Schools and universities need a small indoor teaching robot on which students learn to program motion, vision and navigation. This is its base: a mecanum wheel mobile robot base that drives ahead, sideways and on the spot. It carries a camera and a Raspberry Pi 5, and an add-on module for cargo or sensors sits on top. Students should be able to see the working parts, open the base with hand tools and put in panels and electronics of their own.

It runs on hard, dry floors with cable covers and door strips. It may be left on charge overnight with the battery inside. One emergency stop must cut the motors and leave the computer running. The computer's network and USB ports must be reachable with the base closed.

The maker is a small educational robotics firm. It has printers, sheet cutting, lathes, mills, and welding and electronics benches, and buys from foundries, moulders, spring makers, gear cutters, extruders, sheet-metal shops and circuit-board houses.

| Target or limit | Value |
|---|---|
| Yearly volume | 50 |
| Size over everything, without module | 300 wide, 320 long, 160 mm high at most |
| Mass, ready to run | 3.2 kg at most |
| Payload, module included | 3 kg |
| Speed straight ahead | at least 0.35 m/s |
| Ramp with full payload | 1 in 10 |
| Uneven floor | 10 mm rise under any one wheel, all four still driving |
| Ground clearance under the body | at least 12 mm |
| Running time, base alone | at least 1.5 h |
| Blow on the emergency stop | 50 N |
| Module's seat | four M3 screws on a 160 mm square; seats 10 mm square; underside recessed 3 mm between them |
| Supplies for add-ons | 5 V 2 A, 12 V 1 A, 24 V 1 A |

## Design

**What the wheels must carry and push**

I allow 2.81 kg for the base without its lid, which comes off for the module. With 3 kg of payload that is 5.81 kg, or 57 N: 14 N a wheel. For bumps I treble it.

The 1 in 10 ramp takes 5.7 N. Rolling resistance, taken as 5%, adds 2.8 N. So each wheel needs 8.5 / 4 x 0.03 m = 0.064 N m on a 60 mm wheel. A 25 mm gearmotor with a 45:1 spur gearbox gives 0.18 N m rated and 0.6 N m peak. At 130 rpm it drives the robot at 0.41 m/s.

**Axles outside the frame**

The battery is 68 mm long and the board stack 56 mm. Inside a frame 150 mm clear, two rows of 25 mm motors would leave 100 mm for those 124 mm. So the axles hang outside, on the front and rear beams. That takes length, which the brief has to spare, and leaves the whole floor free. The wheels stand 217 mm apart across and 213.5 mm along.

**Four wheels on an uneven floor**

Mecanum steering goes wrong as soon as one wheel is unloaded, so a rigid chassis is out. Springs at each wheel are the usual answer. The unladen wheel load is 6.9 N, so 10 mm of travel needs about 0.69 N/mm. The payload's extra 7.4 N would then sink the base by 11 mm, most of its ground clearance.

I put both rear motors on one rocker, pivoted at the middle of the rear beam. It needs no spring and doesn't sink. A 10 mm rise under one wheel twists the axles by 2.6 degrees. The flanks of a saddle under the beam stop the rocker at 5 degrees, or 19 mm across the track.

The pivot has two supports. A 693ZZ ball bearing sits between the motors' tails, 5.3 mm from the wheels' line, and carries the weight. Beside the beam, a reamed 6.5 mm bore runs greased on a stainless sleeve and steadies the axle. The two are about 15 mm apart, so both rear motors at peak put 1.2 N m / 15 mm = 80 N on each. An M3x25 screw clamps the bearing's inner ring and the sleeve to the beam, metal on metal, so the plastic can creep without loosening it.

**Printed motor carriers**

At 50 a year, the rocker, the two front mounts, the covers and the lid are printed in PETG; moulds would not pay. The rocker's bores are finished by machine, because a print doesn't hold 0.05 mm of play.

Each front mount is screwed to slot nuts in the beam. A horn bears on the post, jaws clasp the beam and a dowel enters the corner cube, so the screws only hold the mount on. Each motor has two screws at its gearbox and a cable tie round its can.

**Wheels of bent sheet and small barrels**

Each wheel has eight rollers at 45 degrees. Six would need barrels about 37 mm long in place of 27, and would put the wheel's middle some 3.5 mm further out on the motor's shaft.

The barrels are 12.5 mm thick in the middle and 9.5 mm where the rounded ends begin, so that together they follow the 60 mm circle. There are 1,600 a year, enough to mould the TPU treads round turned acetal cores. The cores run on brass bushes clamped between the side plates' tabs.

The side plates are 1.9 mm 5052 sheet, laser-cut and bent. One wheel takes two of the same hand, so two plate patterns serve all four wheels. A turned 6061 hub joins them, and a coupling with a set screw fixes the wheel to the shaft's flat.

The motor's own bush carries the wheel. Contact stays within 9.5 mm of the wheel's middle, so at most 32 mm from the start of the flat. There 14 N x 32 mm over 5.2 mm3 gives 86 MPa. On a trebled bump at peak torque the rollers' side thrust of 20 N, 30 mm below the axle, adds to it: (42 x 32 + 20 x 30) / 5.2 = about 370 MPa, and the drive's push and torque make it about 400. Soft steel would yield, so the shaft's steel must be known before release; if it is too weak, the wheel needs its own bearing.

**A frame that students can open**

A folded tray would be stiff, but every new panel would need new holes. I use 10 x 10 mm slotted 6063 profile: four 150 mm beams and four 100 mm posts. Milled corner cubes join them, since brackets in the corners would block the slots. The floor and four walls are 3 mm acrylic, laser-cut, which slides into the slots and shows the inside. The posts' tapped tops are the module's seats. The walls rise 3 mm above them into its recess, and so the module holds them down.

Without a module, nothing would hold down the back and side walls, and whoever lifted the base by one of them could drop it. So the base comes with a lid, which four M3x12 screws hold to the posts whenever the module is off. Its recess is 3.3 mm deep: the 0.3 mm of play over the walls lets its corners seat on the posts.

**Energy and electronics**

Lithium cells would be lighter, but the pack charges unattended and the mass limit has room, so I take sixteen NiMH cells: 19.2 V x 4.5 Ah = 86 Wh. Four motors at 6 W, the computer at 12 W and about 10 W for the rest make 46 W, or 1.9 h. A charger on the power board runs from a 30 V adapter.

The boards stack above the computer. The stop's closed contact lies in the gate lead of the transistor that feeds the motors, so the computer stays on.

The stop stands behind the back wall and faces up. On a side wall, 106 mm above the floor, a 50 N blow would tip the base with 5.3 N m, and its 29 N hold it with only 3.1 N m. It could slide or tip, perhaps before the stop latches. Here the blow falls 5 mm inside the rear wheels' line and presses the base onto its wheels.

The stop's bracket is an angle of 2.5 mm 5052 sheet, screwed to slot nuts in the rear posts. Its 20 mm flange spans 160 mm: 50 N x 160 mm / 4 / 167 mm3 = 12 MPa. At the bend, 40 mm of the shelf's width take 50 N x 18.5 mm / 42 mm3 = 22 MPa. Each of the two screws is pulled with 50 N x 21 mm / 2 / 10 mm = 53 N and clamps with 400 N; at a friction of 0.15 they hold 120 N against sliding down the slots. The screw under each rear post takes 25 N x 21 mm / 5 mm = 105 N. On the head's rear edge, 15 mm further out, the blow gives 40 MPa, 90 N and 180 N, and tips the base with 0.5 N m against about 3.

The stop's two wires pass through a hole in the back wall and end in insulated push-on sleeves. If one comes off, the motors stop.

Ten header contacts at about 0.5 N would hold the top board with 5 N, and pulling out a USB-C plug can take 20 N. Two columns of standoffs therefore clamp the upper boards. Each column has a 26 mm and a 13 mm standoff, which stop the headers 0.3 mm short of their sockets.

**Cables, assembly and service**

Four six-core ribbons pass through 15 x 10 mm openings behind the motor covers, with slack at the rocker. The floor goes in before the front beam closes the frame. Then come the rocker, the front posts and wall, the front mounts and motors, the computer and lower boards, the rear posts and wall, the battery, the upper boards and camera, the side walls, the stop on its bracket, the covers, the wheels and the lid.

The covers pull off and each wheel comes off with one set screw. For the battery, take off the module or the lid, pull the stop's two wires off its tags, pull the switch and battery plugs, lift out the left wall, unplug and unbolt the camera, take out the upper boards, unplug the front ribbons and undo two clamps.

**Check against the brief**

- Size: met; 251.3 x 273.5 x 143 mm, over the heads of the hub's and the lid's screws.
- Mass: not shown yet; 2.93 kg with the lid by estimate, only 8% under the limit; to be weighed.
- Payload: met for the frame, with 7.5 N on each post when centred; the motors' shafts on bumps and their bushes' life are to be tested.
- Speed: 0.41 m/s at the motors' rated speed; met.
- Ramp: torque met, 0.064 of 0.18 N m; grip to be tested.
- Uneven floor: met for twist, 2.6 of 5 degrees; climbing the edge is to be tested.
- Ground clearance: met, 15 mm under the covers.
- Running time: 1.9 h by estimate; to be tested.
- Blow on the stop: met; 40 MPa at most in the bracket, which yields at about 160 MPa, 90 N on screws that clamp with 400 N, and the blow presses the base onto its wheels. A module must leave the 36 mm behind the frame open, so that a hand reaches the stop from above.
- Module's seat: met for the screws and seats; the walls' tops have no play under the recess, so they must come down by about 0.3 mm, and that fit is to be tested.
- Add-on supplies: missed on a low battery; with the computer they take 58 W / 16 V = 3.6 A before losses, and the system rail gives 3.5 A. It must be laid out for more, then tested at full load.
- Ports: met, through an open corner in the left wall.
- Overnight charging: ends on the pack's temperature or voltage, or after 4 hours; these cut-offs are to be proved in the closed base.
- Emergency stop: by its circuit it cuts the motors alone; to be tried also with a failed transistor, when the computer's supply drops too.
- Volume: met, with one mould, for the treads.

Weak spots:
- The wheels have no bearings of their own, and the gearboxes no seals.
- The roller nuts clear the floor by only about 1 mm, and by about 0.4 mm when an axle leans by 2.6 degrees, so carpet is out.
- With both the module and the lid off, nothing holds down the back and side walls. Whoever lifts the open base by one of them could drop it, so it must be lifted by the frame. This stays open: the walls need a catch, which isn't in the model yet.
- The base stands on its front wheels and the rear pivot. With 3 kg right over one rear post it leans onto the rocker's stop, so loads belong near the middle; the buyer must still say whether that will do.
- The rear screw of the top board needs a slim key.

design.py (build123d, millimetres) builds the pieces and their assembly, and ends with product, the parts list, where each made piece names the folder of its shop programs. Its other words: bodies: what moves as one, the first standing still; joins: how the copies of a body hold; joints: a tree, each at 0 in the pose drawn; stops: copies that meet at the end of a range; couples: gears, screws, belts and cables; rolls: how it runs on the floor; cables: drawn only; order: each copy with the way it comes from, and how far; show: about six seconds of the product at work; along: threaded on before the wire is fixed; carries: the load of its use; yearly: how many are made in a year; spec: the ratings, loads, sizes and flows of such a product; drives: what moves each axis; tools: tool points with their payload. Part 1 of 3:

FILE: design.py
"""Base of a small teaching robot on four mecanum wheels. The camera looks along -y; the robot's left is +x."""
from math import acos, atan2, cos, degrees, hypot, radians, sin, sqrt, tan

from build123d import *


# ---------------------------------------------------------------- frame
WHEEL_D = 60
AXLE_Z = WHEEL_D / 2
BEAM, BEAM_L, POST_L = 10, 150, 100
GRID = (BEAM_L + BEAM) / 2  # centre lines of beams, posts and walls
EDGE = GRID + BEAM / 2
SLOT_W, SLOT_DEPTH, SLOT_LIP, SLOT_ROOM, SLOT_FLOOR = 3.2, 2.8, 1.1, 5.7, 3
BEAM_R, BEAM_THREAD = 0.4, 8
M3, M3_CORE, M3_CLOSE, M3_CLEAR = 3, 2.5, 3.2, 3.4
M25, M25_CLOSE = 2.5, 2.7
CSK_HEAD, CSK_L, CSK_BORE = 6, 6, 6.4  # DIN 7991 M3x6
CUBE_SEAT = 3.25  # from the cube's middle to the top of a screw's head
SLOT_NUT_L, SLOT_NUT_DEPTH = 10, 2.6
LID_T, LID_RECESS = 3, 3.3  # the walls rise 3 into the recess

# ---------------------------------------------------------------- acrylic plates
SHEET, PLATE_W, NOTCH_R = 3, 155, 5
WALL_FOOT, WALL_TOP = AXLE_Z + BEAM / 2 - SLOT_DEPTH, 138
FLOOR_Z = AXLE_Z - SLOT_W / 2
DECK_Z = FLOOR_Z + SHEET
CAMERA_GAP_W, CAMERA_GAP_Z, CAMERA_GAP_R = 40, 88, 3
LIDAR_SLOT_W, FRONT_SLOT, BACK_SLOT = 6, (49, 109.5), (-52.5, 125)
CABLE_HOLE, CABLE_HOLE_Z = (15, 10), 46.5  # behind the motor covers; a ribbon's plug passes through
WINDOW_Y, WINDOW_Z, WINDOW_R = -1.5, 82, 2
ROCKER_SWITCH_AT, BUTTON_AT, JACK_AT = (-5, 107), (21, 106.5), (21, 122.5)
STOP_AT, STOP_SHELF, STOP_FLANGE, STOP_SHEET = (0, 106, 105), 38, 20, 2.5  # the stop faces up, on a bracket behind the back wall
STOP_LEAD_AT, STOP_LEAD_D = (44, 68), 8  # its wires' hole in the back wall
ROCKER_SWITCH_HOLE, BUTTON_D, JACK_D, STOP_D, PANEL_PLAY = (13, 19.2), 12, 8, 22, 0.3

# ---------------------------------------------------------------- battery
CELL_D, CELL_PITCH, CELL_COLUMNS, BATTERY_L, BATTERY_H, BATTERY_Y = 19, 18.2, 8, 68, 37.5, -41
CLAMP_X, CLAMP_W, CLAMP_NOSE_W, CLAMP_NOSE_L, CLAMP_TAIL = 50, 15, 8, 4.5, 7
CLAMP_Z = DECK_Z + BATTERY_H
HOLDER_T, HOLDER_SLOT = 10, (5.4, M3_CLEAR)  # behind the battery; the slots let it be set against the pack
HOLDER_Y = BATTERY_Y + BATTERY_L / 2 + HOLDER_T / 2
CHOCK, CHOCK_PLAY = (7, 40, AXLE_Z + BEAM / 2 - DECK_Z), 0.2  # between the pack's end cell and the side beam
INSERT_D, INSERT_L, INSERT_HOLE = 4, 5, 7

# ---------------------------------------------------------------- axles
FRONT_Y, REAR_Y = -102.5, 111
ROCKER_GAP, ROCKER_SWING = 0.6, 5
FRONT_REACH, REAR_REACH = -FRONT_Y - EDGE, REAR_Y - EDGE - ROCKER_GAP  # from the motor's axis back to the mount's face
MOUNT_PLATE, MOUNT_INNER_X, MOUNT_SCREW_X, MOUNT_SCREW_SEAT, CRADLE_Y = 3, 10, (20, 70), 2.6, -11.5  # under the covers
MOUNT_SCREW_L, MOUNT_SCREW_FLANGE, MOUNT_SCREW_HEAD, MOUNT_SCREW_KEY, MOUNT_CBORE_D = 5, (6.9, 0.7), (5.2, 1.65), (2, 1.1), 7.3  # ISO 7380-2: its flange bears flat on the plastic
MOTOR_X, BLEND_R, GEARBOX_PLAY = EDGE - MOUNT_PLATE, 6, 0.1
FOOT_X, HORN_X, HORN_H = 52, (72, GRID - SLOT_W / 2), 12.5  # a front mount's foot rises to a horn that bears on the post
JAW_X, JAW, JAW_PLAY, JAW_SLOT = 62, (12, 7.5, 3), 0.25, (13, 3.7)  # its jaws clasp the beam; the upper one passes through the front wall
DOWEL_D, DOWEL_L, LEAD_IN = CSK_BORE - 0.3, 1.5, 0.5  # its dowel enters the corner cube's bore
TIE_X, TIE_W, TIE_T, TIE_Y = 43, 3.6, 1, -14.8
CROWN_W, CROWN_H, CROWN_L = 18, 1.5, 12  # over the pivot; it runs out toward the motors
KEEL_Z, KEEL_FLAT, KEEL_W = -12.5, 55, 9  # stiffens the rocker from plate to plate
SADDLE_X, SADDLE_RELIEF_X = 40, 17  # the stops under the rear beam
BEARING_BORE, BEARING_D, BEARING_W, BEARING_PRESS = 3, 8, 4, 0.08  # 693ZZ
SLEEVE_L, SLEEVE_BORE, SLEEVE_WAIST_D, SLEEVE_FOOT, SLEEVE_NOSE, FOOT_PLAY = 18.7, 3.1, 6, (9, 1.5), (4.4, 0.5), 0.3  # from the rear beam to the bearing's inner ring; it keeps the screw's tip off the slot's floor
JOURNAL_D, JOURNAL_L, JOURNAL_PLAY, PIVOT_SCREW_L = 6.5, 8, 0.05, 25  # the rocker's reamed bore runs on the sleeve
PIVOT_BOSS_D, PIVOT_BOSS_END = 12.5, SLEEVE_L + BEARING_W + LEAD_IN  # between the motors' tails
GEARBOX_D, GEARBOX_L, CAN_D, CAN_L, BOSS_D, BOSS_L, MOTOR_HOLES = 25, 23, 24.4, 31, 7, 2.5, 17  # 25GA-370 face
SHAFT_D, SHAFT_FLAT, SHAFT_L, FLAT_L, GEAR_RATIO = 4, 3.5, 12, 8, 45
ENCODER_Z, ENCODER_T = -GEARBOX_L - CAN_L, 1.6
ENCODER_SOCKET, ENCODER_SOCKET_TOP, MOTOR_PLUG = (14, 8.5, 4.8), 16.5, (12.6, 3.4)
MOTOR_PLUG_Z, MOTOR_PLUG_TOP = ENCODER_Z - ENCODER_T - ENCODER_SOCKET[2] / 2, ENCODER_SOCKET_TOP + 1

COVER_TOP, COVER_BOTTOM, COVER_OUT, COVER_FACET, COVER_HEEL, COVER_WALL = 25, -15, 17.5, 10, 7, 2
COVER_TAB_X, COVER_CUT_BACK = 55, 7
COVER_PLAY, COVER_BARB, COVER_THROAT, COVER_RIB_X, COVER_RIB_GRIP = 0.2, 0.9, 24.4, 13, 4.5
CATCH, CATCH_Y, FORK_W, FINGER_T, FINGER_ROOT_Y, HOOK_ANGLE, LEAD_ANGLE = (6.4, 4, 2.4), -13.7, 5.5, 2, 2, 60, 30  # notch in the bar, and the finger that hooks into it

# ---------------------------------------------------------------- wheels
WHEEL_X, WHEEL_W = 108.5, 31
ROLLERS, ROLLER_ANGLE, ROLLER_ORBIT = 8, 45, 23.75
ROLLER_D, ROLLER_END_D, ROLLER_L, ROLLER_EDGE_R = WHEEL_D - 2 * ROLLER_ORBIT, 9.2, 27, 0.9
CORE_L, CORE_END_D, CORE_D, CORE_COLLAR_L, CORE_BORE = ROLLER_L + 0.4, 7, 8, 14, 4
BUSH_FLANGE_D, BUSH_FLANGE_T = 7, 0.5
BUSH_D, BUSH_BORE, ROLLER_END_PLAY = CORE_BORE - 0.08, 2.1, 0.1
PIN_D, PIN_L, PIN_HOLE = 2, 35, 2.2
PIN_FLANGE_D, PIN_FLANGE_T, PIN_HEAD_D, PIN_HEAD_H, PIN_KEY, PIN_SOCKET = 4.6, 0.4, 3.5, 1.3, 1.3, 0.9
LOCK_NUT_AF, LOCK_NUT_H, LOCK_NUT_COLLAR = 4, 1.6, 0.6
DISC_T, DISC_BEND_R, DISC_SLIT_Y, DISC_SLIT_W, DISC_SLIT_END, TAB_R, ARM_BACK_R = 1.9, 1.9, 17, 1.5, 4.5, 2.8, 6
TAB_INNER = CORE_L / 2 + BUSH_FLANGE_T + ROLLER_END_PLAY  # from the roller's middle to a tab
TAB_LEG = (WHEEL_W / 2 - TAB_INNER * cos(radians(ROLLER_ANGLE)) - DISC_T) / sin(radians(ROLLER_ANGLE))
TAB_SETBACK = DISC_BEND_R * tan(radians(ROLLER_ANGLE / 2))
BEND_X = TAB_INNER * sin(radians(ROLLER_ANGLE)) - TAB_LEG * cos(radians(ROLLER_ANGLE)) - TAB_SETBACK
TAB_HOLE_X = TAB_LEG - TAB_SETBACK  # from the end of the bend to the pin
HUB_D, HUB_WAIST_D, HUB_LAND, HUB_BORE, SPIGOT_D, DISC_BORE, HUB_CHAMFER = 34, 30, 1.6, 15, 17.9, 18.1, 0.3
HUB_L = WHEEL_W - 2 * DISC_T
SPIGOT_L = DISC_T - 0.2  # it ends within the plate, so that the coupling clamps the plate and not the spigot
HUB_PCD, HUB_SCREWS, HUB_THREAD, HUB_DRILL = 24, 4, 8, 10.5
COUPLING_D, COUPLING_T = 35, 6
PILOT_D, PILOT_L, COUPLING_BORE, COUPLING_CBORE_D, COUPLING_CBORE, SET_SCREW_L = 14.9, 3, 4.02, 6.2, 2, 16

# ---------------------------------------------------------------- camera
LENS_Z, CAMERA_BOLT_Z = 102.5, 81
CAMERA_MOUNT_W, CAMERA_MOUNT_TOP, CAMERA_MOUNT_T, CAMERA_TIP_R, CAMERA_FACE_T, CAMERA_BOSS_T = 28.4, 16.3, 7, 5, 1.2, 8
CAMERA_Y = -GRID - SHEET / 2 - CAMERA_FACE_T
CAMERA_BOARD, CAMERA_BOARD_UP, CAMERA_SEAT, CAMERA_HOLES, LENS_BLOCK = (25, 24, 1.1), 2.5, 6.7, (21, 12.5), 10.8  # Camera Module 3
CAMERA_SCREWS = [(x * CAMERA_HOLES[0] / 2, y) for x in (-1, 1) for y in (0, CAMERA_HOLES[1])]
LENS_BLOCK_TOP, LENS_BLOCK_STEP, LENS_BLOCK_CORNER = 1.8, 0.3, 3
NUT_AF, NUT_H, CAMERA_SCREW_L = 5.5, 2.4, 6.5

# ---------------------------------------------------------------- board stack; places are from the stack's middle
STACK_Y, STACK_HOLES, STACK_D, PCB, PITCH, PIN, PIN_DRILL, PIN_TAIL, PIN_DEPTH = 38.5, (58, 49), 56, 1.6, 2.54, 0.64, 1, 1.2, 4
CONTACT_GRIP = 0.04  # by which a socket's springs are narrower than what they hold
STACK_SCREWS = [(x * STACK_HOLES[0] / 2, y * STACK_HOLES[1] / 2) for x in (-1, 1) for y in (-1, 1)]  # Raspberry Pi pattern
SPACER_D, SPACER_H, STANDOFF_H, SOCKET_H, LONG_HEADER_H, SHORT_HEADER_H = 6, 4, 16, 5.7, 12.7, 7
STANDOFF_AF, STUD_L, STANDOFF_THREAD, BOARD_SCREW_L = 4.7, 6, 7, 6
COLUMNS_AT, LUG_W = [at for at in STACK_SCREWS if at[0] > 0], 7  # the two left standoffs go on upward as columns, which hold the power and auxiliary boards by lugs
LONG_STANDOFF_H, SHORT_STANDOFF_H = 26, 13  # they set these boards' heights, and the headers stop 0.3 short of their sockets
PI_L, PI_X, PI_PORT_X, USB_Y, LAN_Y, GPIO_BASE = 85, 10, 54.5, (1.1, 19), -17.8, 2.5
COOLER, COOLER_GAP, COOLER_PINS, COOLER_HOLE, BLOWER, BLOWER_AT = (63.5, 42.5, 1.5), 2.4, [(-29, -18.5), (29, 18.5)], 3, (30, 30, 5.7), (10, 5)  # Active Cooler
FAN_SOCKET_AT, CARD, CARD_AT, CARD_Z = (34.2, 23.5), (15, 11, 1), (-27, 0), -0.2  # microSD
PI_Z = DECK_Z + SPACER_H
ADAPTER_Z = PI_Z + PCB + STANDOFF_H
CONTROLLER_Z = ADAPTER_Z + PCB + SOCKET_H
POWER_Z = ADAPTER_Z + PCB + LONG_STANDOFF_H
AUX_Z = POWER_Z + PCB + SHORT_STANDOFF_H
ADAPTER_W, CONTROLLER_W, CONTROLLER_X, POWER_X, AUX_ARM_X, BOARD_R = 65, 19.5, (-9, 14.3), (-13.3, 29.5), 8.5, 1
GPIO_AT, BUS_Y, BOX_HEADER_Y = (0, STACK_HOLES[1] / 2), 12, 21.5
POWER_BUS_AT, DATA_BUS_AT = ([(x, y) for x in CONTROLLER_X] for y in (-BUS_Y, BUS_Y))
BUS_AT, KEY_PIN = POWER_BUS_AT + DATA_BUS_AT, 3  # the data bus and both auxiliary headers lack this pin and their sockets are blocked there, so no board fits turned round
AUX_BUS_AT = [(CONTROLLER_X[1], -24), (26.4, 17.5)]
RIBBON_SLOT_AT, RIBBON_SLOT = (2.6, -8), (17, 2)  # for the camera's ribbon
BOX_HEADER, BOX_FLOOR, RIBBON_PLUG_H = (15.3, 8.9, 8.9), 2.4, 11.5
REGULATOR_AT, REGULATOR = (-4, -22), (11.6, 8.5, 10.4)
BRICK_AT, BRICK = (7.3, 14.5), (33, 23, 10)
BRICK_ROWS, BRICK_PITCH, BRICK_SIGNAL, BRICK_POWER = 27.94, 3.81, (1.02, 1.3), (1.57, 1.9)  # DOSA sixteenth brick: each kind of pin with its hole
USB_C_AT, USB_C_H, USB_C_LEGS, USB_C_LEG_DRILL, USB_C_PEG_Y, USB_C_PEG_D = [(13, -15.3), (13, -2.8)], 9.25, (4.3, 4.8), 0.7, 3.75, 0.66
USB_C_SHELL, USB_C_MOUTH, USB_CAP, USB_CAP_Y, USB_CAP_LEG = (8.94, 3.16), (8.34, 2.56, 6.2), (7, 6, 0.8), 1.5, (0.4, 3, 2)
FIT_PITCH, FIT_L, FIT_H, FIT_WALLS, FIT_PLUG_L = 3, 9.91, 7.37, 4.15, 7  # Micro-Fit 3.0 header 43045, with its mouth at x = 0
FIT_PIN_X, FIT_DRILL, FIT_PEG_X, FIT_PEG_D, FIT_PEG_Y = -10.42, 1.02, -4.6, 3, {6: [0], 8: [-2.35, 2.35]}
BATTERY_WAYS, SWITCH_WAYS, FIT_OVERHANG = 6, 8, 1
BATTERY_SOCKET_AT, SWITCH_SOCKET_AT = (POWER_X[0] - FIT_OVERHANG, 0), (POWER_X[1] + FIT_OVERHANG, -1)
MOTOR_BOARD, MOTOR_BOARD_Y, MOTOR_PITCH, MOTOR_PIN_DRILL, MOTOR_LEAD_Y = (15, 13, 1), -4, 2, 0.8, -7

UP = (Align.CENTER, Align.CENTER, Align.MIN)
DOWN = (Align.CENTER, Align.CENTER, Align.MAX)


def pin_grid(columns, rows, at=(0, 0), pitch=PITCH):
    """Places of a connector's pins, row by row."""
    return [(at[0] + (c - (columns - 1) / 2) * pitch, at[1] + (r - (rows - 1) / 2) * pitch) for r in range(rows) for c in range(columns)]


def fit_pins(ways, at=(0, 0), facing=1):
    """Places of a right-angle Micro-Fit socket's pins."""
    return [(at[0] + facing * x, at[1] + facing * y) for x, y in pin_grid(2, ways // 2, (FIT_PIN_X, 0), FIT_PITCH)]


def fit_pegs(ways, at=(0, 0), facing=1):
    """Places of the pegs that hold it on the board."""
    return [(at[0] + facing * FIT_PEG_X, at[1] + y) for y in FIT_PEG_Y[ways]]


def tangent_point(point, radius, side):
    """Where a line from a point touches a circle about the origin; side 1 lies anticlockwise of the point."""
    angle = atan2(point[1], point[0]) + side * acos(radius / hypot(*point))
    return radius * cos(angle), radius * sin(angle)


def turned_outline(points):
    """Half section (radius, z) of a round piece, in the XZ plane."""
    with BuildSketch(Plane.XZ, mode=Mode.PRIVATE) as outline:
        with BuildLine():
            Polyline(*points, close=True)
        make_face()
    return outline.sketch


# ================================================================ frame
def slot_corners():
    """One T-slot of the profile, anticlockwise, as (outward, sideways)."""
    lip, floor = BEAM / 2 - SLOT_LIP, BEAM / 2 - SLOT_DEPTH
    half = [(BEAM / 2, SLOT_W / 2), (lip, SLOT_W / 2), (lip, SLOT_ROOM / 2), (floor + (SLOT_ROOM - SLOT_FLOOR) / 2, SLOT_ROOM / 2), (floor, SLOT_FLOOR / 2)]
    return half + [(u, -v) for u, v in reversed(half)]


def beam_section():
    with BuildSketch(mode=Mode.PRIVATE) as section:
        RectangleRounded(BEAM, BEAM, BEAM_R)
        with PolarLocations(0, 4):
            Polygon(*slot_corners(), align=None, mode=Mode.SUBTRACT)
        Circle(M3_CORE / 2, mode=Mode.SUBTRACT)
    return section.sketch


def slot_beam(length):
    with BuildPart() as beam:
        extrude(beam_section(), length / 2, both=True)
        with Locations(Plane.XY.offset(length / 2), Plane.YX.offset(length / 2)):
            Hole(M3 / 2, BEAM_THREAD)
    return beam.part


def make_beam():
    return slot_beam(BEAM_L)


def make_post():
    return slot_beam(POST_L)


def make_corner_cube():
    """Three screws leave it toward -x, -y and -z; each is driven through the opposite face."""
    cone_top, cone_foot = (CSK_BORE - CSK_HEAD) / 2 - CUBE_SEAT, (M3_CLOSE - CSK_HEAD) / 2 - CUBE_SEAT
    with BuildPart() as cube:
        Box(BEAM, BEAM, BEAM)
        for plane in (Plane.XY, Plane.YZ, Plane.ZX):
            with Locations(plane.offset(cone_top)):
                Cylinder(CSK_BORE / 2, BEAM, align=UP, mode=Mode.SUBTRACT)
                Cone(M3_CLOSE / 2, CSK_BORE / 2, cone_top - cone_foot, align=DOWN, mode=Mode.SUBTRACT)
                Cylinder(M3_CLOSE / 2, BEAM, align=DOWN, mode=Mode.SUBTRACT)
    return cube.part


def make_slot_nut():
    """z = 0 is the beam's face."""
    neck, wing = SLOT_W / 2 - 0.05, SLOT_ROOM / 2 - 0.1
    half = [(neck, -0.1), (neck, -SLOT_LIP), (wing, -SLOT_LIP), (wing, wing - neck - SLOT_NUT_DEPTH), (neck, -SLOT_NUT_DEPTH)]
    with BuildPart() as nut:
        with BuildSketch(Plane.YZ):
            Polygon(*[(-v, z) for v, z in half], *reversed(half), align=None)
        extrude(amount=SLOT_NUT_L / 2, both=True)
        Hole(M3 / 2)
    return nut.part


def make_lid():
    """Takes the module's place when that is off, and holds the walls down. z = 0 is the posts' tops."""
    with BuildPart() as lid:
        with BuildSketch():
            RectangleRounded(2 * EDGE, 2 * EDGE, BEAM_R)
        extrude(amount=LID_RECESS + LID_T)
        Box(BEAM_L, 3 * EDGE, LID_RECESS, align=UP, mode=Mode.SUBTRACT)
        Box(3 * EDGE, BEAM_L, LID_RECESS, align=UP, mode=Mode.SUBTRACT)
        with GridLocations(2 * GRID, 2 * GRID, 2, 2):
            Hole(M3_CLEAR / 2)
    return lid.part


# ================================================================ acrylic plates
def notched_blank(height, middle):
    """A plate that sits in the slots all round and clears the corner cubes."""
    with BuildSketch(mode=Mode.PRIVATE) as blank:
        with Locations((0, middle)):
            Rectangle(PLATE_W, height)
            with GridLocations(PLATE_W, height, 2, 2):
                Circle(NOTCH_R, mode=Mode.SUBTRACT)
    return blank.sketch


def wall_blank():
    """The y of a wall is the height over the floor."""
    return notched_blank(WALL_TOP - WALL_FOOT, (WALL_TOP + WALL_FOOT) / 2)


def cable_openings(slot):
    """The lidar lead's slot in the top edge, and the motor leads' opening."""
    with BuildSketch(mode=Mode.PRIVATE) as openings:
        with Locations((slot[0], WALL_TOP)):
            SlotOverall(2 * (WALL_TOP - slot[1]), LIDAR_SLOT_W, rotation=90)
        with Locations((0, CABLE_HOLE_Z)):
            RectangleRounded(*CABLE_HOLE, WINDOW_R)
    return openings.sketch


def make_floor():
    with BuildPart() as floor:
        extrude(notched_blank(PLATE_W, 0), SHEET)
        with Locations(*[(x, y + STACK_Y) for x, y in STACK_SCREWS]):
            Hole(M3 / 2)
        with BuildSketch():
            with Locations((-CLAMP_X, HOLDER_Y), (CLAMP_X, HOLDER_Y)):
                SlotOverall(*HOLDER_SLOT, rotation=90)
        extrude(amount=SHEET, mode=Mode.SUBTRACT)
    return floor.part


def make_front_wall():
    """The motor mounts' jaws pass through its foot and hold it down, and with it the noses of the battery's clamps."""
    with BuildPart() as wall:
        extrude(wall_blank(), SHEET)
        extrude(cable_openings(FRONT_SLOT), SHEET, mode=Mode.SUBTRACT)
        with BuildSketch():
            with Locations((0, WALL_TOP)):
                RectangleRounded(CAMERA_GAP_W, 2 * (WALL_TOP - CAMERA_GAP_Z), CAMERA_GAP_R)
            with Locations((-CLAMP_X, CLAMP_Z + SHEET / 2 - 0.15), (CLAMP_X, CLAMP_Z + SHEET / 2 - 0.15)):
                Rectangle(CLAMP_NOSE_W + 0.4, SHEET + 0.3)
            with Locations((0, CAMERA_BOLT_Z)):
                Circle(M3_CLEAR / 2)
            with Locations((-JAW_X, AXLE_Z + BEAM / 2), (JAW_X, AXLE_Z + BEAM / 2)):
                RectangleRounded(*JAW_SLOT, LEAD_IN, align=(Align.CENTER, Align.MIN))
        extrude(amount=SHEET, mode=Mode.SUBTRACT)
    return wall.part


def make_back_wall():
    with BuildPart() as wall:
        extrude(wall_blank(), SHEET)
        extrude(cable_openings(BACK_SLOT), SHEET, mode=Mode.SUBTRACT)
        with Locations(STOP_LEAD_AT):
            Hole(STOP_LEAD_D / 2)
    return wall.part


def make_right_wall():
    with BuildPart() as wall:
        extrude(wall_blank(), SHEET)
    return wall.part


def make_left_wall():
    with BuildPart() as wall:
        extrude(wall_blank(), SHEET)
        with BuildSketch():
            with Locations((WINDOW_Y, WINDOW_Z)):
                RectangleRounded(PLATE_W, WINDOW_Z, WINDOW_R, align=(Align.MIN, Align.MAX))
            with Locations(ROCKER_SWITCH_AT):
                Rectangle(*ROCKER_SWITCH_HOLE)
            for place, thread in ((BUTTON_AT, BUTTON_D), (JACK_AT, JACK_D)):
                with Locations(place):
                    Circle((thread + PANEL_PLAY) / 2)
        extrude(amount=SHEET, mode=Mode.SUBTRACT)
    return wall.part


# ================================================================ battery
def make_battery_clamp():
    """The origin is the middle of its screw's slot."""
    shoulder = SHEET / 2 - GRID - HOLDER_Y + 0.2
    with BuildPart() as clamp:
        with BuildSketch() as strip:
            with Locations((0, CLAMP_TAIL)):
                Rectangle(CLAMP_W, CLAMP_TAIL - shoulder, align=(Align.CENTER, Align.MAX))
            fillet(strip.vertices().group_by(Axis.Y)[-1], 3)
            with Locations((0, shoulder)):
                Rectangle(CLAMP_NOSE_W, CLAMP_NOSE_L, align=(Align.CENTER, Align.MAX))
            chamfer(strip.vertices().group_by(Axis.Y)[0], 1)
            SlotOverall(*HOLDER_SLOT, rotation=90, mode=Mode.SUBTRACT)
        extrude(amount=SHEET)
    return clamp.part


def make_battery_holder():
    """Its foot reaches to the side beam, where a chock stops the pack's end. Front and back are alike, so that it serves on either side."""
    toe, end_cell = BEAM_L / 2 - CHOCK_PLAY - CLAMP_X, (CELL_COLUMNS - 1) / 2 * CELL_PITCH - CLAMP_X
    with BuildPart() as holder:
        with Locations((toe, 0)):
            Box(*CHOCK, align=(Align.MAX, Align.CENTER, Align.MIN))
        with Locations(Plane((end_cell, 0, CELL_D / 2), z_dir=(0, 1, 0))):
            Cylinder(CELL_D / 2 + CHOCK_PLAY, CHOCK[1], mode=Mode.SUBTRACT)
        Box(toe, HOLDER_T, CHOCK[2], align=(Align.MIN, Align.CENTER, Align.MIN))
        with BuildSketch():
            RectangleRounded(CLAMP_W, HOLDER_T, 3)
        extrude(amount=BATTERY_H)
        with Locations(Plane.XY.offset(BATTERY_H), Plane.YX):
            Hole(INSERT_D / 2, INSERT_HOLE)
    return holder.part


def make_battery():
    """Two layers of eight cells in a shrink sleeve, which sags between them."""
    centres = [(k - (CELL_COLUMNS - 1) / 2) * CELL_PITCH for k in range(CELL_COLUMNS)]
    with BuildPart() as battery:
        with BuildSketch(Plane.XZ) as section:
            with Locations(*[(x, z) for x in centres for z in (CELL_D / 2, BATTERY_H - CELL_D / 2)]):
                Circle(CELL_D / 2)
            with Locations((0, BATTERY_H / 2)):
                Rectangle(2 * centres[-1], BATTERY_H - 3)
                Rectangle(2 * centres[-1] + CELL_D - 1, BATTERY_H - CELL_D)
            fillet([v for v in section.vertices() if abs(abs(v.Y - BATTERY_H / 2) - BATTERY_H / 2 + 1.5) < 0.01], 13)
        extrude(amount=BATTERY_L / 2, both=True)
    return battery.part


# ================================================================ axles: x along the motors' axis, y away from the frame
def teardrop(plane, root, radius):
    """A circle about the motor's axis, drawn out to the beam's height at y = root."""
    top = tangent_point((root, BEAM / 2), radius, -1)
    with BuildSketch(plane, mode=Mode.PRIVATE) as outline:
        Circle(radius)
        Polygon((root, BEAM / 2), (root, -BEAM / 2), (top[0], -top[1]), top, align=None)
    return outline.sketch


def motor_mount(inner_x, reach):
    """A cradle bar with the plate that the gearbox is screwed to, a blend between the two, and a channel for the tie."""
    with BuildPart() as mount:
        with Locations((inner_x, -reach, 0)):
            Box(MOTOR_X - inner_x, reach + CRADLE_Y, BEAM, align=(Align.MIN, Align.MIN, Align.CENTER))
        with BuildSketch(Plane.XZ.offset(reach)):
            with Locations((MOTOR_X - BLEND_R, 0)):
                Rectangle(BLEND_R, BEAM + 2 * BLEND_R, align=(Align.MIN, Align.CENTER))
                with GridLocations(0, BEAM + 2 * BLEND_R, 1, 2):
                    Circle(BLEND_R, mode=Mode.SUBTRACT)
        extrude(amount=-reach - CRADLE_Y)
        extrude(teardrop(Plane.YZ, -reach, GEARBOX_D / 2), MOTOR_X, dir=(1, 0, 0), mode=Mode.INTERSECT)
        with Locations(Plane.YZ.offset(MOTOR_X)):
            Box(GEARBOX_D + 2 * GEARBOX_PLAY, GEARBOX_D, GEARBOX_L + SHAFT_L + 1.5, align=DOWN, mode=Mode.SUBTRACT)
            Cylinder(CAN_D / 2, MOTOR_X, align=DOWN, mode=Mode.SUBTRACT)
        extrude(teardrop(Plane.YZ.offset(MOTOR_X), -reach, GEARBOX_D / 2), MOUNT_PLATE, dir=(1, 0, 0))
        with Locations(Plane.YZ.offset(EDGE)):
            Hole(BOSS_D / 2 + 0.15, MOUNT_PLATE)
            with Locations((0, -MOTOR_HOLES / 2), (0, MOTOR_HOLES / 2)):
                CounterSinkHole(M3_CLOSE / 2, CSK_HEAD / 2, MOUNT_PLATE, 90)
        with Locations((TIE_X, TIE_Y, 0)):
            Box(TIE_W + 0.6, TIE_T + 0.4, BEAM, align=(Align.CENTER, Align.MAX, Align.CENTER), mode=Mode.SUBTRACT)
    return mount.part


def make_front_mount():
    """The horn takes the wheel's overturning moment to the post; the dowel and the jaws key the foot to the frame, so that the screws
    only hold it on. Top and bottom are alike, so that it serves on either side."""
    sole, jaw = Plane.XZ.offset(FRONT_REACH), BEAM / 2 + JAW_PLAY + JAW[2]
    half = [(HORN_X[1], HORN_H), (HORN_X[0], HORN_H), (JAW_X + JAW[0] / 2, jaw), (JAW_X - JAW[0] / 2, jaw), (FOOT_X, BEAM / 2)]
    with BuildPart() as mount:
        add(motor_mount(MOUNT_INNER_X, FRONT_REACH))
        with BuildSketch(sole):
            Polygon(*half, *[(x, -z) for x, z in reversed(half)], align=None)
        extrude(amount=GEARBOX_D / 2 + GEARBOX_PLAY - FRONT_REACH)
        with BuildSketch(sole):
            with Locations((JAW_X, jaw - JAW[2] / 2), (JAW_X, JAW[2] / 2 - jaw)):
                Rectangle(JAW[0], JAW[2])
        extrude(amount=JAW[1])
        chamfer(mount.edges().group_by(Axis.Y)[0], LEAD_IN)
        with Locations(sole * Pos(GRID, 0)):
            Cylinder(DOWEL_D / 2, DOWEL_L, align=UP)
        chamfer(mount.edges().filter_by(GeomType.CIRCLE).group_by(Axis.Y)[0], LEAD_IN)
        with Locations(*[Plane((x, CRADLE_Y, 0), z_dir=(0, 1, 0)) for x in MOUNT_SCREW_X]):
            CounterBoreHole(M3_CLOSE / 2, MOUNT_CBORE_D / 2, FRONT_REACH + CRADLE_Y - MOUNT_SCREW_SEAT, FRONT_REACH)
        with Locations((COVER_RIB_X, CATCH_Y, -BEAM / 2), (COVER_RIB_X, CATCH_Y, BEAM / 2)):
            Box(*CATCH, align=(Align.CENTER, Align.MAX, Align.CENTER), mode=Mode.SUBTRACT)
    return mount.part


def saddle_floor(x):
    """The height of the rear beam's underside on the rocker, when that is swung to its stop."""
    return -BEAM / 2 / cos(radians(ROCKER_SWING)) - x * tan(radians(ROCKER_SWING))


def make_rocker():
    """It turns on two spaced supports: the ball bearing, close to the wheels' line, carries the weight, and the greased bore beside the beam takes
    the axle's pitch and yaw. It is shut in between the bearing and the sleeve's foot. The flanks of a saddle under the beam are the stops."""
    face, beam_face = Plane.XZ.offset(REAR_REACH), Plane.XZ.offset(REAR_REACH + ROCKER_GAP)
    bar, seat = REAR_REACH + CRADLE_Y, (BEARING_D - BEARING_PRESS) / 2
    with BuildPart() as rocker:
        add(motor_mount(0, REAR_REACH))
        with BuildSketch(face):
            Polygon((0, KEEL_Z), (KEEL_FLAT, KEEL_Z), (MOTOR_X, -BEAM / 2), (0, -BEAM / 2), align=None)
        extrude(amount=-KEEL_W)
        with BuildSketch(face):
            Polygon((0, KEEL_Z), (SADDLE_X, KEEL_Z), (SADDLE_X, saddle_floor(SADDLE_X)), (SADDLE_RELIEF_X, saddle_floor(SADDLE_RELIEF_X)), (0, saddle_floor(SADDLE_RELIEF_X)), align=None)
        extrude(amount=ROCKER_GAP + BEAM)
        mirror(about=Plane.YZ)
        with BuildSketch(face):
            with BuildLine():
                ThreePointArc((CROWN_W / 2, BEAM / 2), (0, BEAM / 2 + CROWN_H), (-CROWN_W / 2, BEAM / 2))
                Line((-CROWN_W / 2, BEAM / 2), (CROWN_W / 2, BEAM / 2))
            make_face()
        extrude(amount=hypot(CROWN_L, CROWN_H + 0.1), dir=(0, CROWN_L, -CROWN_H - 0.1))
        with Locations(face.offset(1 - bar)):
            Cylinder(PIVOT_BOSS_D / 2, PIVOT_BOSS_END - ROCKER_GAP - bar + 1, align=DOWN)
        with Locations(beam_face):
            Cylinder(JOURNAL_D / 2, PIVOT_BOSS_END, align=DOWN, mode=Mode.SUBTRACT)
            Cylinder(SLEEVE_FOOT[0] / 2 + FOOT_PLAY, SLEEVE_FOOT[1] + FOOT_PLAY, align=DOWN, mode=Mode.SUBTRACT)
        with Locations(beam_face.offset(-PIVOT_BOSS_END)):
            Cylinder(seat, PIVOT_BOSS_END - SLEEVE_L, align=UP, mode=Mode.SUBTRACT)
            Cone(seat + LEAD_IN / 2, seat, LEAD_IN, align=UP, mode=Mode.SUBTRACT)
        with Locations((-COVER_RIB_X, CATCH_Y, BEAM / 2), (COVER_RIB_X, CATCH_Y, BEAM / 2)):
            Box(*CATCH, align=(Align.CENTER, Align.MAX, Align.CENTER), mode=Mode.SUBTRACT)
    return rocker.part


def make_pivot_sleeve():
    """z = 0 is the beam's face. The pivot screw clamps the inner ring on its nose, and its foot on the beam: steel on metal all through."""
    bore, foot, journal, waist, nose = (d / 2 for d in (SLEEVE_BORE, SLEEVE_FOOT[0], JOURNAL_D - JOURNAL_PLAY, SLEEVE_WAIST_D, SLEEVE_NOSE[0]))
    journal_end, shoulder = SLEEVE_FOOT[1] + JOURNAL_L, SLEEVE_L - SLEEVE_NOSE[1]
    with BuildPart() as sleeve:
        revolve(turned_outline([(bore, 0), (foot, 0), (foot, SLEEVE_FOOT[1]), (journal, SLEEVE_FOOT[1]), (journal, journal_end), (waist, journal_end + LEAD_IN),
                                (waist, shoulder - LEAD_IN), (nose, shoulder), (nose, SLEEVE_L), (bore, SLEEVE_L)]), Axis.Z)
    return sleeve.part


def make_bearing_inner():
    with BuildPart() as ring:
        Cylinder(2.3, BEARING_W, align=UP)
        Hole(BEARING_BORE / 2)
    return ring.part


def make_bearing_outer():
    with BuildPart() as ring:
        revolve(turned_outline([(BEARING_D / 2, 0), (BEARING_D / 2, BEARING_W), (3.3, BEARING_W), (3.3, BEARING_W - 0.3), (2.33, BEARING_W - 0.3), (2.33, 0.3), (3.3, 0.3), (3.3, 0)]), Axis.Z)
    return ring.part


def cover_body(back, inset, half_length):
    """The faceted cover's outside, or with an inset the room within it."""
    top, bottom, out, slope = COVER_TOP - inset, COVER_BOTTOM + inset, COVER_OUT - inset, inset * (2 - sqrt(2))
    facet, heel = COVER_FACET - slope, COVER_HEEL - slope
    end_facet = half_length - (EDGE - COVER_FACET - inset * (sqrt(2) - 1))
    with BuildPart(mode=Mode.PRIVATE) as body:
        with BuildSketch(Plane.YZ):
            Polygon((back, bottom), (out - heel, bottom), (out, bottom + heel), (out, top - facet), (out - facet, top), (back, top), align=None)
        extrude(amount=half_length, both=True)
        with BuildSketch(Plane.XZ):
            Polygon((-half_length, bottom), (half_length, bottom), (half_length, top - end_facet), (half_length - end_facet, top), (end_facet - half_length, top), (-half_length, top - end_facet), align=None)
        extrude(amount=-2 * back, both=True, mode=Mode.INTERSECT)
    return body.part


def motor_cover(reach):
    """Slides over the motors: its end walls close round the mounts' plates, and two forks straddle the bar and hook into it.
    The hooks' backs slope, so that a pull of about 15 N takes it off."""
    back, seat = ROCKER_GAP - reach, GEARBOX_D / 2 + COVER_PLAY
    throat = COVER_THROAT / 2
    barb = -sqrt(seat**2 - throat**2)
    with BuildPart() as cover:
        add(cover_body(back, 0, EDGE))
        add(cover_body(back - 1, COVER_WALL, MOTOR_X + 0.4), mode=Mode.SUBTRACT)
        with BuildSketch(Plane.YZ):
            Circle(seat)
            Polygon((0, throat), (barb - 1, throat), (barb - 4, seat + 0.3), (back, seat + 0.3), (back, -seat - 0.3), (barb - 4, -seat - 0.3), (barb - 1, -throat), (0, -throat), align=None)
        extrude(amount=EDGE, both=True, mode=Mode.SUBTRACT)
        with Locations((0, back, COVER_BOTTOM)):
            Box(2 * COVER_TAB_X, 2 * COVER_CUT_BACK, 3 * COVER_WALL, mode=Mode.SUBTRACT)
        jaw, jaw_tip, run = BEAM / 2 + COVER_PLAY, CRADLE_Y - COVER_RIB_GRIP, 1 / tan(radians(HOOK_ANGLE))
        hook, heel = CATCH_Y - COVER_BARB * run, max(back + COVER_CUT_BACK, jaw_tip)
        tip = hook - 0.6 - (COVER_BARB + COVER_PLAY) / tan(radians(LEAD_ANGLE))
        inside, floor = COVER_OUT - COVER_WALL / 2, COVER_BOTTOM + COVER_WALL / 2
        with BuildSketch(Plane.YZ.offset(-COVER_RIB_X), Plane.YZ.offset(COVER_RIB_X)):
            Polygon((heel, floor), (inside - COVER_HEEL, floor), (inside, floor + COVER_HEEL), (inside, jaw + FINGER_T), (tip, jaw + FINGER_T), (tip, jaw), (hook - 0.6, BEAM / 2 - COVER_BARB),
                    (hook, BEAM / 2 - COVER_BARB), (CATCH_Y + COVER_PLAY * run, jaw), (FINGER_ROOT_Y, jaw), (FINGER_ROOT_Y, jaw - 1), (CRADLE_Y + 0.3, jaw - 1), (CRADLE_Y + 0.3, -jaw),
                    (jaw_tip + 1, -jaw), (jaw_tip, -jaw - 0.6), align=None)
        extrude(amount=FORK_W / 2, both=True)
    return cover.part


def make_front_cover():
    return motor_cover(FRONT_REACH)


def make_rear_cover():
    return motor_cover(REAR_REACH)


def make_cable_tie():
    with BuildPart() as tie:
        with BuildSketch(Plane.YZ):
            add(teardrop(Plane.XY, TIE_Y, CAN_D / 2))
            offset(amount=TIE_T)
            add(teardrop(Plane.XY, TIE_Y, CAN_D / 2), mode=Mode.SUBTRACT)
        extrude(amount=TIE_W / 2, both=True)
        with Locations((0, TIE_Y, BEAM / 2 + 0.8)):
            Box(TIE_W + 1.6, 4, 4, align=UP)
            Box(TIE_W, TIE_T, 9, align=UP)
    return tie.part


# ---------------------------------------------------------------- gear motor: z = 0 is the gearbox's face, +y is up
def make_motor_case():
    with BuildPart() as case:
        revolve(turned_outline([(2.03, BOSS_L), (BOSS_D / 2, BOSS_L), (BOSS_D / 2, 0), (GEARBOX_D / 2, 0), (GEARBOX_D / 2, -GEARBOX_L), (CAN_D / 2, -GEARBOX_L), (CAN_D / 2, ENCODER_Z), (1.03, ENCODER_Z),
                                (1.03, -50), (8.5, -50), (8.5, -26), (1.03, -26), (1.03, -20), (10.5, -20), (10.5, -5.95), (2.03, -5.95)]), Axis.Z)
        with Locations((0, -MOTOR_HOLES / 2), (0, MOTOR_HOLES / 2)):
            Hole(M3 / 2, 5)
    return case.part


def make_motor_shaft():
    with BuildPart() as shaft:
        revolve(turned_outline([(0, -9), (6, -9), (6, -6), (SHAFT_D / 2, -6), (SHAFT_D / 2, SHAFT_L - 0.3), (SHAFT_D / 2 - 0.3, SHAFT_L), (0, SHAFT_L)]), Axis.Z)
        with Locations((0, SHAFT_FLAT - SHAFT_D / 2, SHAFT_L)):
            Box(SHAFT_D, SHAFT_D, FLAT_L, align=(Align.CENTER, Align.MIN, Align.MAX), mode=Mode.SUBTRACT)
    return shaft.part


def make_motor_rotor():
    """Armature, with the first gear on its nose and the encoder's magnet disc on its tail."""
    disc = ENCODER_Z - ENCODER_T - 1.5
    with BuildPart() as rotor:
        revolve(turned_outline([(0, -9.4), (5.5, -9.4), (5.5, -12), (1, -12), (1, -26.1), (8, -26.1), (8, -44), (3, -44), (3, -49.9), (1, -49.9), (1, disc), (7, disc), (7, disc - 3), (0, disc - 3)]), Axis.Z)
    return rotor.part


def make_encoder_board():
    with BuildPart() as board:
        with Locations((0, 0, ENCODER_Z)):
            Cylinder(CAN_D / 2 - 0.2, ENCODER_T, align=DOWN)
            Hole(2, ENCODER_T)
        with Locations((0, 0, ENCODER_Z - ENCODER_T)):
            with PolarLocations(8.5, 2, 225, 180):
                Box(1.5, 4, 4, align=DOWN)
    return board.part


def make_encoder_socket():
    with BuildPart() as socket:
        with Locations((0, ENCODER_SOCKET_TOP, MOTOR_PLUG_Z)):
            Box(*ENCODER_SOCKET, align=(Align.CENTER, Align.MAX, Align.CENTER))
            Box(MOTOR_PLUG[0], 6, MOTOR_PLUG[1], align=(Align.CENTER, Align.MAX, Align.CENTER), mode=Mode.SUBTRACT)
    return socket.part


def make_motor_plug():
    """z = 0 is the underside of the board that it is soldered in."""
    with BuildPart() as plug:
        Box(MOTOR_PLUG[0] + CONTACT_GRIP, MOTOR_PLUG[1] + CONTACT_GRIP, 7, align=DOWN)
        with Locations(*pin_grid(6, 1, pitch=MOTOR_PITCH)):
            Box(0.5, 0.5, MOTOR_BOARD[2] + PIN_TAIL, align=UP)
    return plug.part


# ================================================================ wheels
def turned_about_hub(point, arms):
    angle = radians(arms * 360 / ROLLERS)
    return point[0] * cos(angle) - point[1] * sin(angle), point[0] * sin(angle) + point[1] * cos(angle)


def disc_outline(arm_end):
    """A side plate's flat face, with its eight arms cut off at x = arm_end."""
    step, rim, slit_top = radians(360 / ROLLERS), ROLLER_ORBIT + TAB_R, DISC_SLIT_Y + DISC_SLIT_W
    heel = (rim * cos(step) - DISC_SLIT_Y) / sin(step)
    with BuildSketch(mode=Mode.PRIVATE) as arm:
        Polygon((0, 0), (DISC_SLIT_END, DISC_SLIT_Y), (DISC_SLIT_END, slit_top), (arm_end, slit_top), (arm_end, rim), (heel, rim), turned_about_hub((DISC_SLIT_END, DISC_SLIT_Y), 1), align=None)
        fillet(arm.vertices().sort_by_distance((heel, rim, 0))[0], ARM_BACK_R)
        with Locations((DISC_SLIT_END, DISC_SLIT_Y + DISC_SLIT_W / 2)):
            Circle(DISC_SLIT_W / 2, mode=Mode.SUBTRACT)
    with BuildSketch(mode=Mode.PRIVATE) as disc:
        with PolarLocations(0, ROLLERS):
            add(arm.sketch)
        Circle(DISC_BORE / 2, mode=Mode.SUBTRACT)
        with PolarLocations(HUB_PCD / 2, HUB_SCREWS, 45):
            Circle(M3_CLOSE / 2, mode=Mode.SUBTRACT)
    return disc.sketch


def tab_outline(plane):
    """The straight part of a tab; x = 0 is the end of the bend."""
    root = DISC_SLIT_Y + DISC_SLIT_W
    u, v = tangent_point((-TAB_HOLE_X, root - ROLLER_ORBIT), TAB_R, 1)
    with BuildSketch(plane, mode=Mode.PRIVATE) as tab:
        Polygon((0, root), (TAB_HOLE_X + u, ROLLER_ORBIT + v), (TAB_HOLE_X, ROLLER_ORBIT + TAB_R), (0, ROLLER_ORBIT + TAB_R), align=None)
        with Locations((TAB_HOLE_X, ROLLER_ORBIT)):
            Circle(TAB_R)
    return tab.sketch

def tab_face():
    """The first tab's face that looks away from the roller."""
    slope, outer_r = radians(ROLLER_ANGLE), DISC_BEND_R + DISC_T
    return Plane((BEND_X + outer_r * sin(slope), 0, outer_r * (1 - cos(slope))), x_dir=(cos(slope), 0, sin(slope)), z_dir=(-sin(slope), 0, cos(slope)))


def make_left_hand_plate():
    """z = 0 is the face that looks away from the hub."""
    bend_axis = Axis((BEND_X, 0, DISC_T + DISC_BEND_R), (0, -1, 0))
    with BuildPart(mode=Mode.PRIVATE) as tab:
        with BuildSketch(Plane.YZ.offset(BEND_X)):
            with Locations((ROLLER_ORBIT + TAB_R, 0)):
                Rectangle(ROLLER_ORBIT + TAB_R - DISC_SLIT_Y - DISC_SLIT_W, DISC_T, align=(Align.MAX, Align.MIN))
        revolve(axis=bend_axis, revolution_arc=ROLLER_ANGLE)
        extrude(tab_outline(tab_face()), DISC_T, dir=tab_face().z_dir)
        with Locations(tab_face()):
            with Locations((TAB_HOLE_X, ROLLER_ORBIT)):
                Hole(PIN_HOLE / 2, DISC_T + 1)
    with BuildPart() as plate:
        extrude(disc_outline(BEND_X), DISC_T, dir=(0, 0, 1))
        with PolarLocations(0, ROLLERS):
            add(tab.part)
    return plate.part


def make_right_hand_plate():
    with BuildPart() as plate:
        add(mirror(make_left_hand_plate(), Plane.YZ, mode=Mode.PRIVATE))
    return plate.part


def make_hub():
    end, face, c = HUB_L / 2 + SPIGOT_L, HUB_L / 2, HUB_CHAMFER
    half = [(HUB_D / 2, face - HUB_LAND), (HUB_D / 2, face - c), (HUB_D / 2 - c, face), (SPIGOT_D / 2, face), (SPIGOT_D / 2, end - c), (SPIGOT_D / 2 - c, end), (HUB_BORE / 2 + c, end), (HUB_BORE / 2, end - c)]
    with BuildPart() as hub:
        with BuildSketch(Plane.XZ):
            with BuildLine():
                Polyline(*half, *[(r, -z) for r, z in reversed(half)])
                ThreePointArc((HUB_D / 2, HUB_LAND - face), (HUB_WAIST_D / 2, 0), half[0])
            make_face()
        revolve(axis=Axis.Z)
        with Locations(Plane.XY.offset(face), Plane.YX.offset(face)):
            with PolarLocations(HUB_PCD / 2, HUB_SCREWS, 45):
                Cylinder(M3 / 2, HUB_THREAD, align=DOWN, mode=Mode.SUBTRACT)
                Cylinder(M3_CORE / 2, HUB_DRILL, align=DOWN, mode=Mode.SUBTRACT)
    return hub.part


def make_coupling():
    """z = 0 lies on the wheel's inner plate; its pilot enters the hub."""
    c, bore, rim, pilot = HUB_CHAMFER, COUPLING_BORE / 2, COUPLING_D / 2, PILOT_D / 2
    with BuildPart() as coupling:
        revolve(turned_outline([(bore, c - COUPLING_T), (bore + c, -COUPLING_T), (rim - c, -COUPLING_T), (rim, c - COUPLING_T), (rim, -c), (rim - c, 0), (pilot, 0), (pilot, PILOT_L - c), (pilot - c, PILOT_L), (bore, PILOT_L)]), Axis.Z)
        with Locations(Plane.YX.offset(COUPLING_T)):
            with PolarLocations(HUB_PCD / 2, HUB_SCREWS, 45):
                CounterBoreHole(M3_CLEAR / 2, COUPLING_CBORE_D / 2, COUPLING_CBORE, COUPLING_T)
        with Locations(Plane((0, 0, -COUPLING_T / 2), z_dir=(0, 1, 0))):
            Cylinder(M3 / 2, rim, align=UP, mode=Mode.SUBTRACT)
    return coupling.part


def core_outline(bore):
    """The core's collar keys the tread; its ends stand proud of it and run on the bushes' flanges."""
    half = [(CORE_D / 2, CORE_COLLAR_L / 2), (CORE_END_D / 2, (CORE_COLLAR_L + CORE_D - CORE_END_D) / 2), (CORE_END_D / 2, CORE_L / 2), (bore / 2, CORE_L / 2)]
    return turned_outline(half + [(r, -z) for r, z in reversed(half)])


def make_roller_core():
    with BuildPart() as core:
        revolve(core_outline(CORE_BORE), Axis.Z)
    return core.part


def make_roller_tread():
    """A barrel of one arc, moulded round the core. Seen along the axle, it follows the wheel's circle within 0.05."""
    end = ROLLER_L / 2
    with BuildPart() as tread:
        with BuildSketch(Plane.XZ) as section:
            with BuildLine():
                ThreePointArc((ROLLER_END_D / 2, -end), (ROLLER_D / 2, 0), (ROLLER_END_D / 2, end))
                Polyline((ROLLER_END_D / 2, end), (0, end), (0, -end), (ROLLER_END_D / 2, -end))
            make_face()
            fillet(section.vertices().group_by(Axis.X)[-1], ROLLER_EDGE_R)
        revolve(axis=Axis.Z)
        revolve(core_outline(0), Axis.Z, mode=Mode.SUBTRACT)
    return tread.part


def make_roller_pin():
    return flanged_screw(PIN_D, PIN_L, (PIN_FLANGE_D, PIN_FLANGE_T), (PIN_HEAD_D, PIN_HEAD_H), (PIN_KEY, PIN_SOCKET))


def make_roller_bush():
    """Two meet at z = 0, in the roller's middle. The pin's nut clamps them between the tabs, and the core turns on them."""
    journal, bore, shoulder = BUSH_D / 2, BUSH_BORE / 2, TAB_INNER - BUSH_FLANGE_T
    with BuildPart() as bush:
        revolve(turned_outline([(bore, 0), (journal - 0.2, 0), (journal, 0.2), (journal, shoulder), (BUSH_FLANGE_D / 2, shoulder), (BUSH_FLANGE_D / 2, TAB_INNER), (bore, TAB_INNER)]), Axis.Z)
    return bush.part


# ================================================================ camera: the origin is the lens's axis on the mount's front face
def make_camera_mount():
    bolt, shoulder, half = CAMERA_BOLT_Z - LENS_Z, CAMERA_GAP_Z - LENS_Z, CAMERA_MOUNT_W / 2
    u, v = tangent_point((half, shoulder - bolt), CAMERA_TIP_R, -1)
    with BuildPart() as mount:
        with BuildSketch() as shield:
            Polygon((half, shoulder), (half, CAMERA_MOUNT_TOP), (-half, CAMERA_MOUNT_TOP), (-half, shoulder), (-u, bolt + v), (u, bolt + v), align=None)
            with Locations((0, bolt)):
                Circle(CAMERA_TIP_R)
            fillet(shield.vertices().group_by(Axis.Y)[-1], 1.8)
        extrude(amount=-CAMERA_MOUNT_T)
        chamfer([e for e in mount.edges().group_by(Axis.Z)[-1] if e.center().Y > 0], 0.6)
        with Locations((0, bolt, -CAMERA_MOUNT_T)):
            Cone(CAMERA_TIP_R - 0.7, CAMERA_TIP_R, CAMERA_BOSS_T - CAMERA_MOUNT_T, align=DOWN)
        with Locations((0, shoulder, -CAMERA_FACE_T)):
            Box(CAMERA_MOUNT_W, CAMERA_MOUNT_W, SHEET + 0.2, align=(Align.CENTER, Align.MAX, Align.MAX), mode=Mode.SUBTRACT)
        with BuildSketch(Plane.XY.offset(-CAMERA_FACE_T)):
            with Locations((0, CAMERA_BOARD_UP - 1.5)):
                Rectangle(CAMERA_BOARD[0] + 0.6, CAMERA_BOARD[1] + 3.6)
        extrude(amount=-CAMERA_MOUNT_T, mode=Mode.SUBTRACT)
        with Locations(*[(x, y, -CAMERA_FACE_T) for x, y in CAMERA_SCREWS]):
            Box(5, 5, CAMERA_SEAT - CAMERA_FACE_T, align=DOWN)
        with Locations(*[(x, y, -CAMERA_SEAT) for x, y in CAMERA_SCREWS]):
            Cylinder(0.85, CAMERA_SCREW_L - CAMERA_BOARD[2] + 0.5, align=UP, mode=Mode.SUBTRACT)
        Box(LENS_BLOCK + 0.6, LENS_BLOCK + 0.6, CAMERA_MOUNT_T, align=DOWN, mode=Mode.SUBTRACT)
        with Locations((0, bolt)):
            Hole(M3_CLOSE / 2)
        with BuildSketch(Plane.XY.offset(-CAMERA_BOSS_T)):
            with Locations((0, bolt)):
                RegularPolygon(NUT_AF / 2 + 0.1, 6, major_radius=False)
        extrude(amount=NUT_H, mode=Mode.SUBTRACT)
    return mount.part


def make_camera_board():
    with BuildPart() as board:
        with Locations((0, CAMERA_BOARD_UP, -CAMERA_SEAT)):
            Box(*CAMERA_BOARD, align=DOWN)
        with Locations(*CAMERA_SCREWS):
            Hole(1.15)
        with Locations((0, -6.5, -CAMERA_SEAT - CAMERA_BOARD[2])):
            Box(20, 5.5, 2, align=DOWN)
    return board.part


def make_lens_block():
    with BuildPart() as block:
        with Locations((0, 0, -CAMERA_SEAT)):
            Box(LENS_BLOCK, LENS_BLOCK, CAMERA_SEAT + LENS_BLOCK_TOP - LENS_BLOCK_STEP, align=UP)
        chamfer(block.edges().filter_by(Axis.Z), 0.4)
        with BuildSketch(Plane.XY.offset(LENS_BLOCK_TOP)) as top:
            Rectangle(LENS_BLOCK, LENS_BLOCK)
            chamfer(top.vertices(), LENS_BLOCK_CORNER)
        extrude(amount=-LENS_BLOCK_STEP)
        with Locations((0, 0, LENS_BLOCK_TOP)):
            Hole(4.2, 2.6)
    return block.part


def make_lens():
    with BuildPart() as lens:
        revolve(turned_outline([(0, -0.8), (3.9, -0.8), (3.9, 2.2), (2.9, 2.4), (2.9, 3.5), (2, 3.5), (1, 2.7), (0, 2.9)]), Axis.Z)
    return lens.part


# ================================================================ switches: z = 0 is the wall's outer face, or for the stop its shelf's top
STOP_TRAVEL, BUTTON_TRAVEL, SWITCH_THROW = 3, 1, 24
STOP_BACK, BUTTON_BACK, JACK_BACK, SWITCH_BACK, TAG_L, TAG_PITCH = 24, 14, 11, 11, 6, 6
TAG_W, TAG_T, TAG_END_R, TAG_EYE_D = 2.8, 0.6, 1, 1.4
COLLAR_HOLE_D, COLLAR_HOLE_Z, COLLAR_HOLE_ANGLE = 2, 5.5, 160


def solder_tags(back):
    with BuildPart(mode=Mode.PRIVATE) as tags:
        with BuildSketch(Plane.XZ.offset(-TAG_PITCH / 2), Plane.XZ.offset(TAG_PITCH / 2)) as tag:
            with Locations((0, -back)):
                Rectangle(TAG_W, TAG_L, align=(Align.CENTER, Align.MAX))
            fillet(tag.vertices().group_by(Axis.Y)[0], TAG_END_R)
            with Locations((0, TAG_W / 2 - TAG_L - back)):
                Circle(TAG_EYE_D / 2, mode=Mode.SUBTRACT)
        extrude(amount=TAG_T / 2, both=True)
    return tags.part


def make_stop_body():
    with BuildPart() as body:
        revolve(turned_outline([(0, -STOP_BACK), (10, -STOP_BACK), (10, -12), (STOP_D / 2, -12), (STOP_D / 2, 0), (12.5, 0), (12.5, 1.5), (11.5, 2.5), (11.5, 8), (5.05, 8), (5.05, 0), (7, 0),
                                (7, -2 - STOP_TRAVEL), (0, -2 - STOP_TRAVEL)]), Axis.Z)
        with Locations(Rot(0, 0, COLLAR_HOLE_ANGLE) * facing((STOP_D / 2, 0, COLLAR_HOLE_Z), (1, 0, 0))):
            Cylinder(COLLAR_HOLE_D / 2, 2 * COLLAR_HOLE_D, mode=Mode.SUBTRACT)
        add(solder_tags(STOP_BACK))
    return body.part


def make_stop_head():
    with BuildPart() as head:
        with BuildSketch(Plane.XZ) as section:
            with BuildLine():
                Polyline((15, 19.5), (15, 12), (12.6, 12), (12.6, 7), (11.8, 7), (11.8, 12), (5, 12), (5, 0), (6.8, 0), (6.8, -2), (0, -2), (0, 21))
                RadiusArc((0, 21), (15, 19.5), 76)
            make_face()
            fillet(section.vertices().group_by(Axis.X)[-1].sort_by(Axis.Y)[-1], 3.5)
            fillet(section.vertices().group_by(Axis.X)[-1].sort_by(Axis.Y)[0], 1.5)
        revolve(axis=Axis.Z)
    return head.part


def make_button_body():
    with BuildPart() as body:
        revolve(turned_outline([(0, -BUTTON_BACK), (5.3, -BUTTON_BACK), (5.3, -10), (BUTTON_D / 2, -10), (BUTTON_D / 2, 0), (7.7, 0), (7.7, 1), (6.7, 1.6), (4.85, 1.6), (4.85, -2), (5.2, -2),
                                (5.2, -3 - BUTTON_TRAVEL), (0, -3 - BUTTON_TRAVEL)]), Axis.Z)
        add(solder_tags(BUTTON_BACK))
    return body.part


def make_button_cap():
    with BuildPart() as cap:
        revolve(turned_outline([(0, -3), (5.15, -3), (5.15, -2), (4.8, -2), (4.8, 2.9), (4.4, 3.3), (0, 3.3)]), Axis.Z)
    return cap.part


def make_jack():
    with BuildPart() as jack:
        revolve(turned_outline([(0, -JACK_BACK), (3.6, -JACK_BACK), (3.6, -8), (JACK_D / 2, -8), (JACK_D / 2, 0), (5, 0), (5, 3), (4.4, 3.7), (2.85, 3.7), (2.85, -6), (1, -6), (1, 2), (0, 2.5)]), Axis.Z)
        add(solder_tags(JACK_BACK))
    return jack.part


def make_rocker_switch_body():
    """For a 13 x 19.2 opening; a spring arm at each end catches behind the wall."""
    end = ROCKER_SWITCH_HOLE[1] / 2 - 0.1
    with BuildPart() as body:
        Box(15, 21, 2, align=UP)
        fillet(body.edges().filter_by(Axis.Z), 1)
        chamfer(body.edges().group_by(Axis.Z)[-1], 0.6)
        Box(ROCKER_SWITCH_HOLE[0] - 0.2, 2 * end, SWITCH_BACK, align=DOWN)
        with BuildSketch(Plane.YZ):
            Polygon((end - 0.5, -SHEET), (end + 0.5, -SHEET), (end, -7), (end - 0.5, -7), align=None)
            mirror(about=Plane.YZ)
        extrude(amount=3, both=True)
        with Locations((0, 0, 2)):
            Box(10.4, 16.4, 9, align=DOWN, mode=Mode.SUBTRACT)
        with Locations(Plane.YZ):
            Cylinder(1.03, 12.2, mode=Mode.SUBTRACT)
        add(solder_tags(SWITCH_BACK))
    return body.part
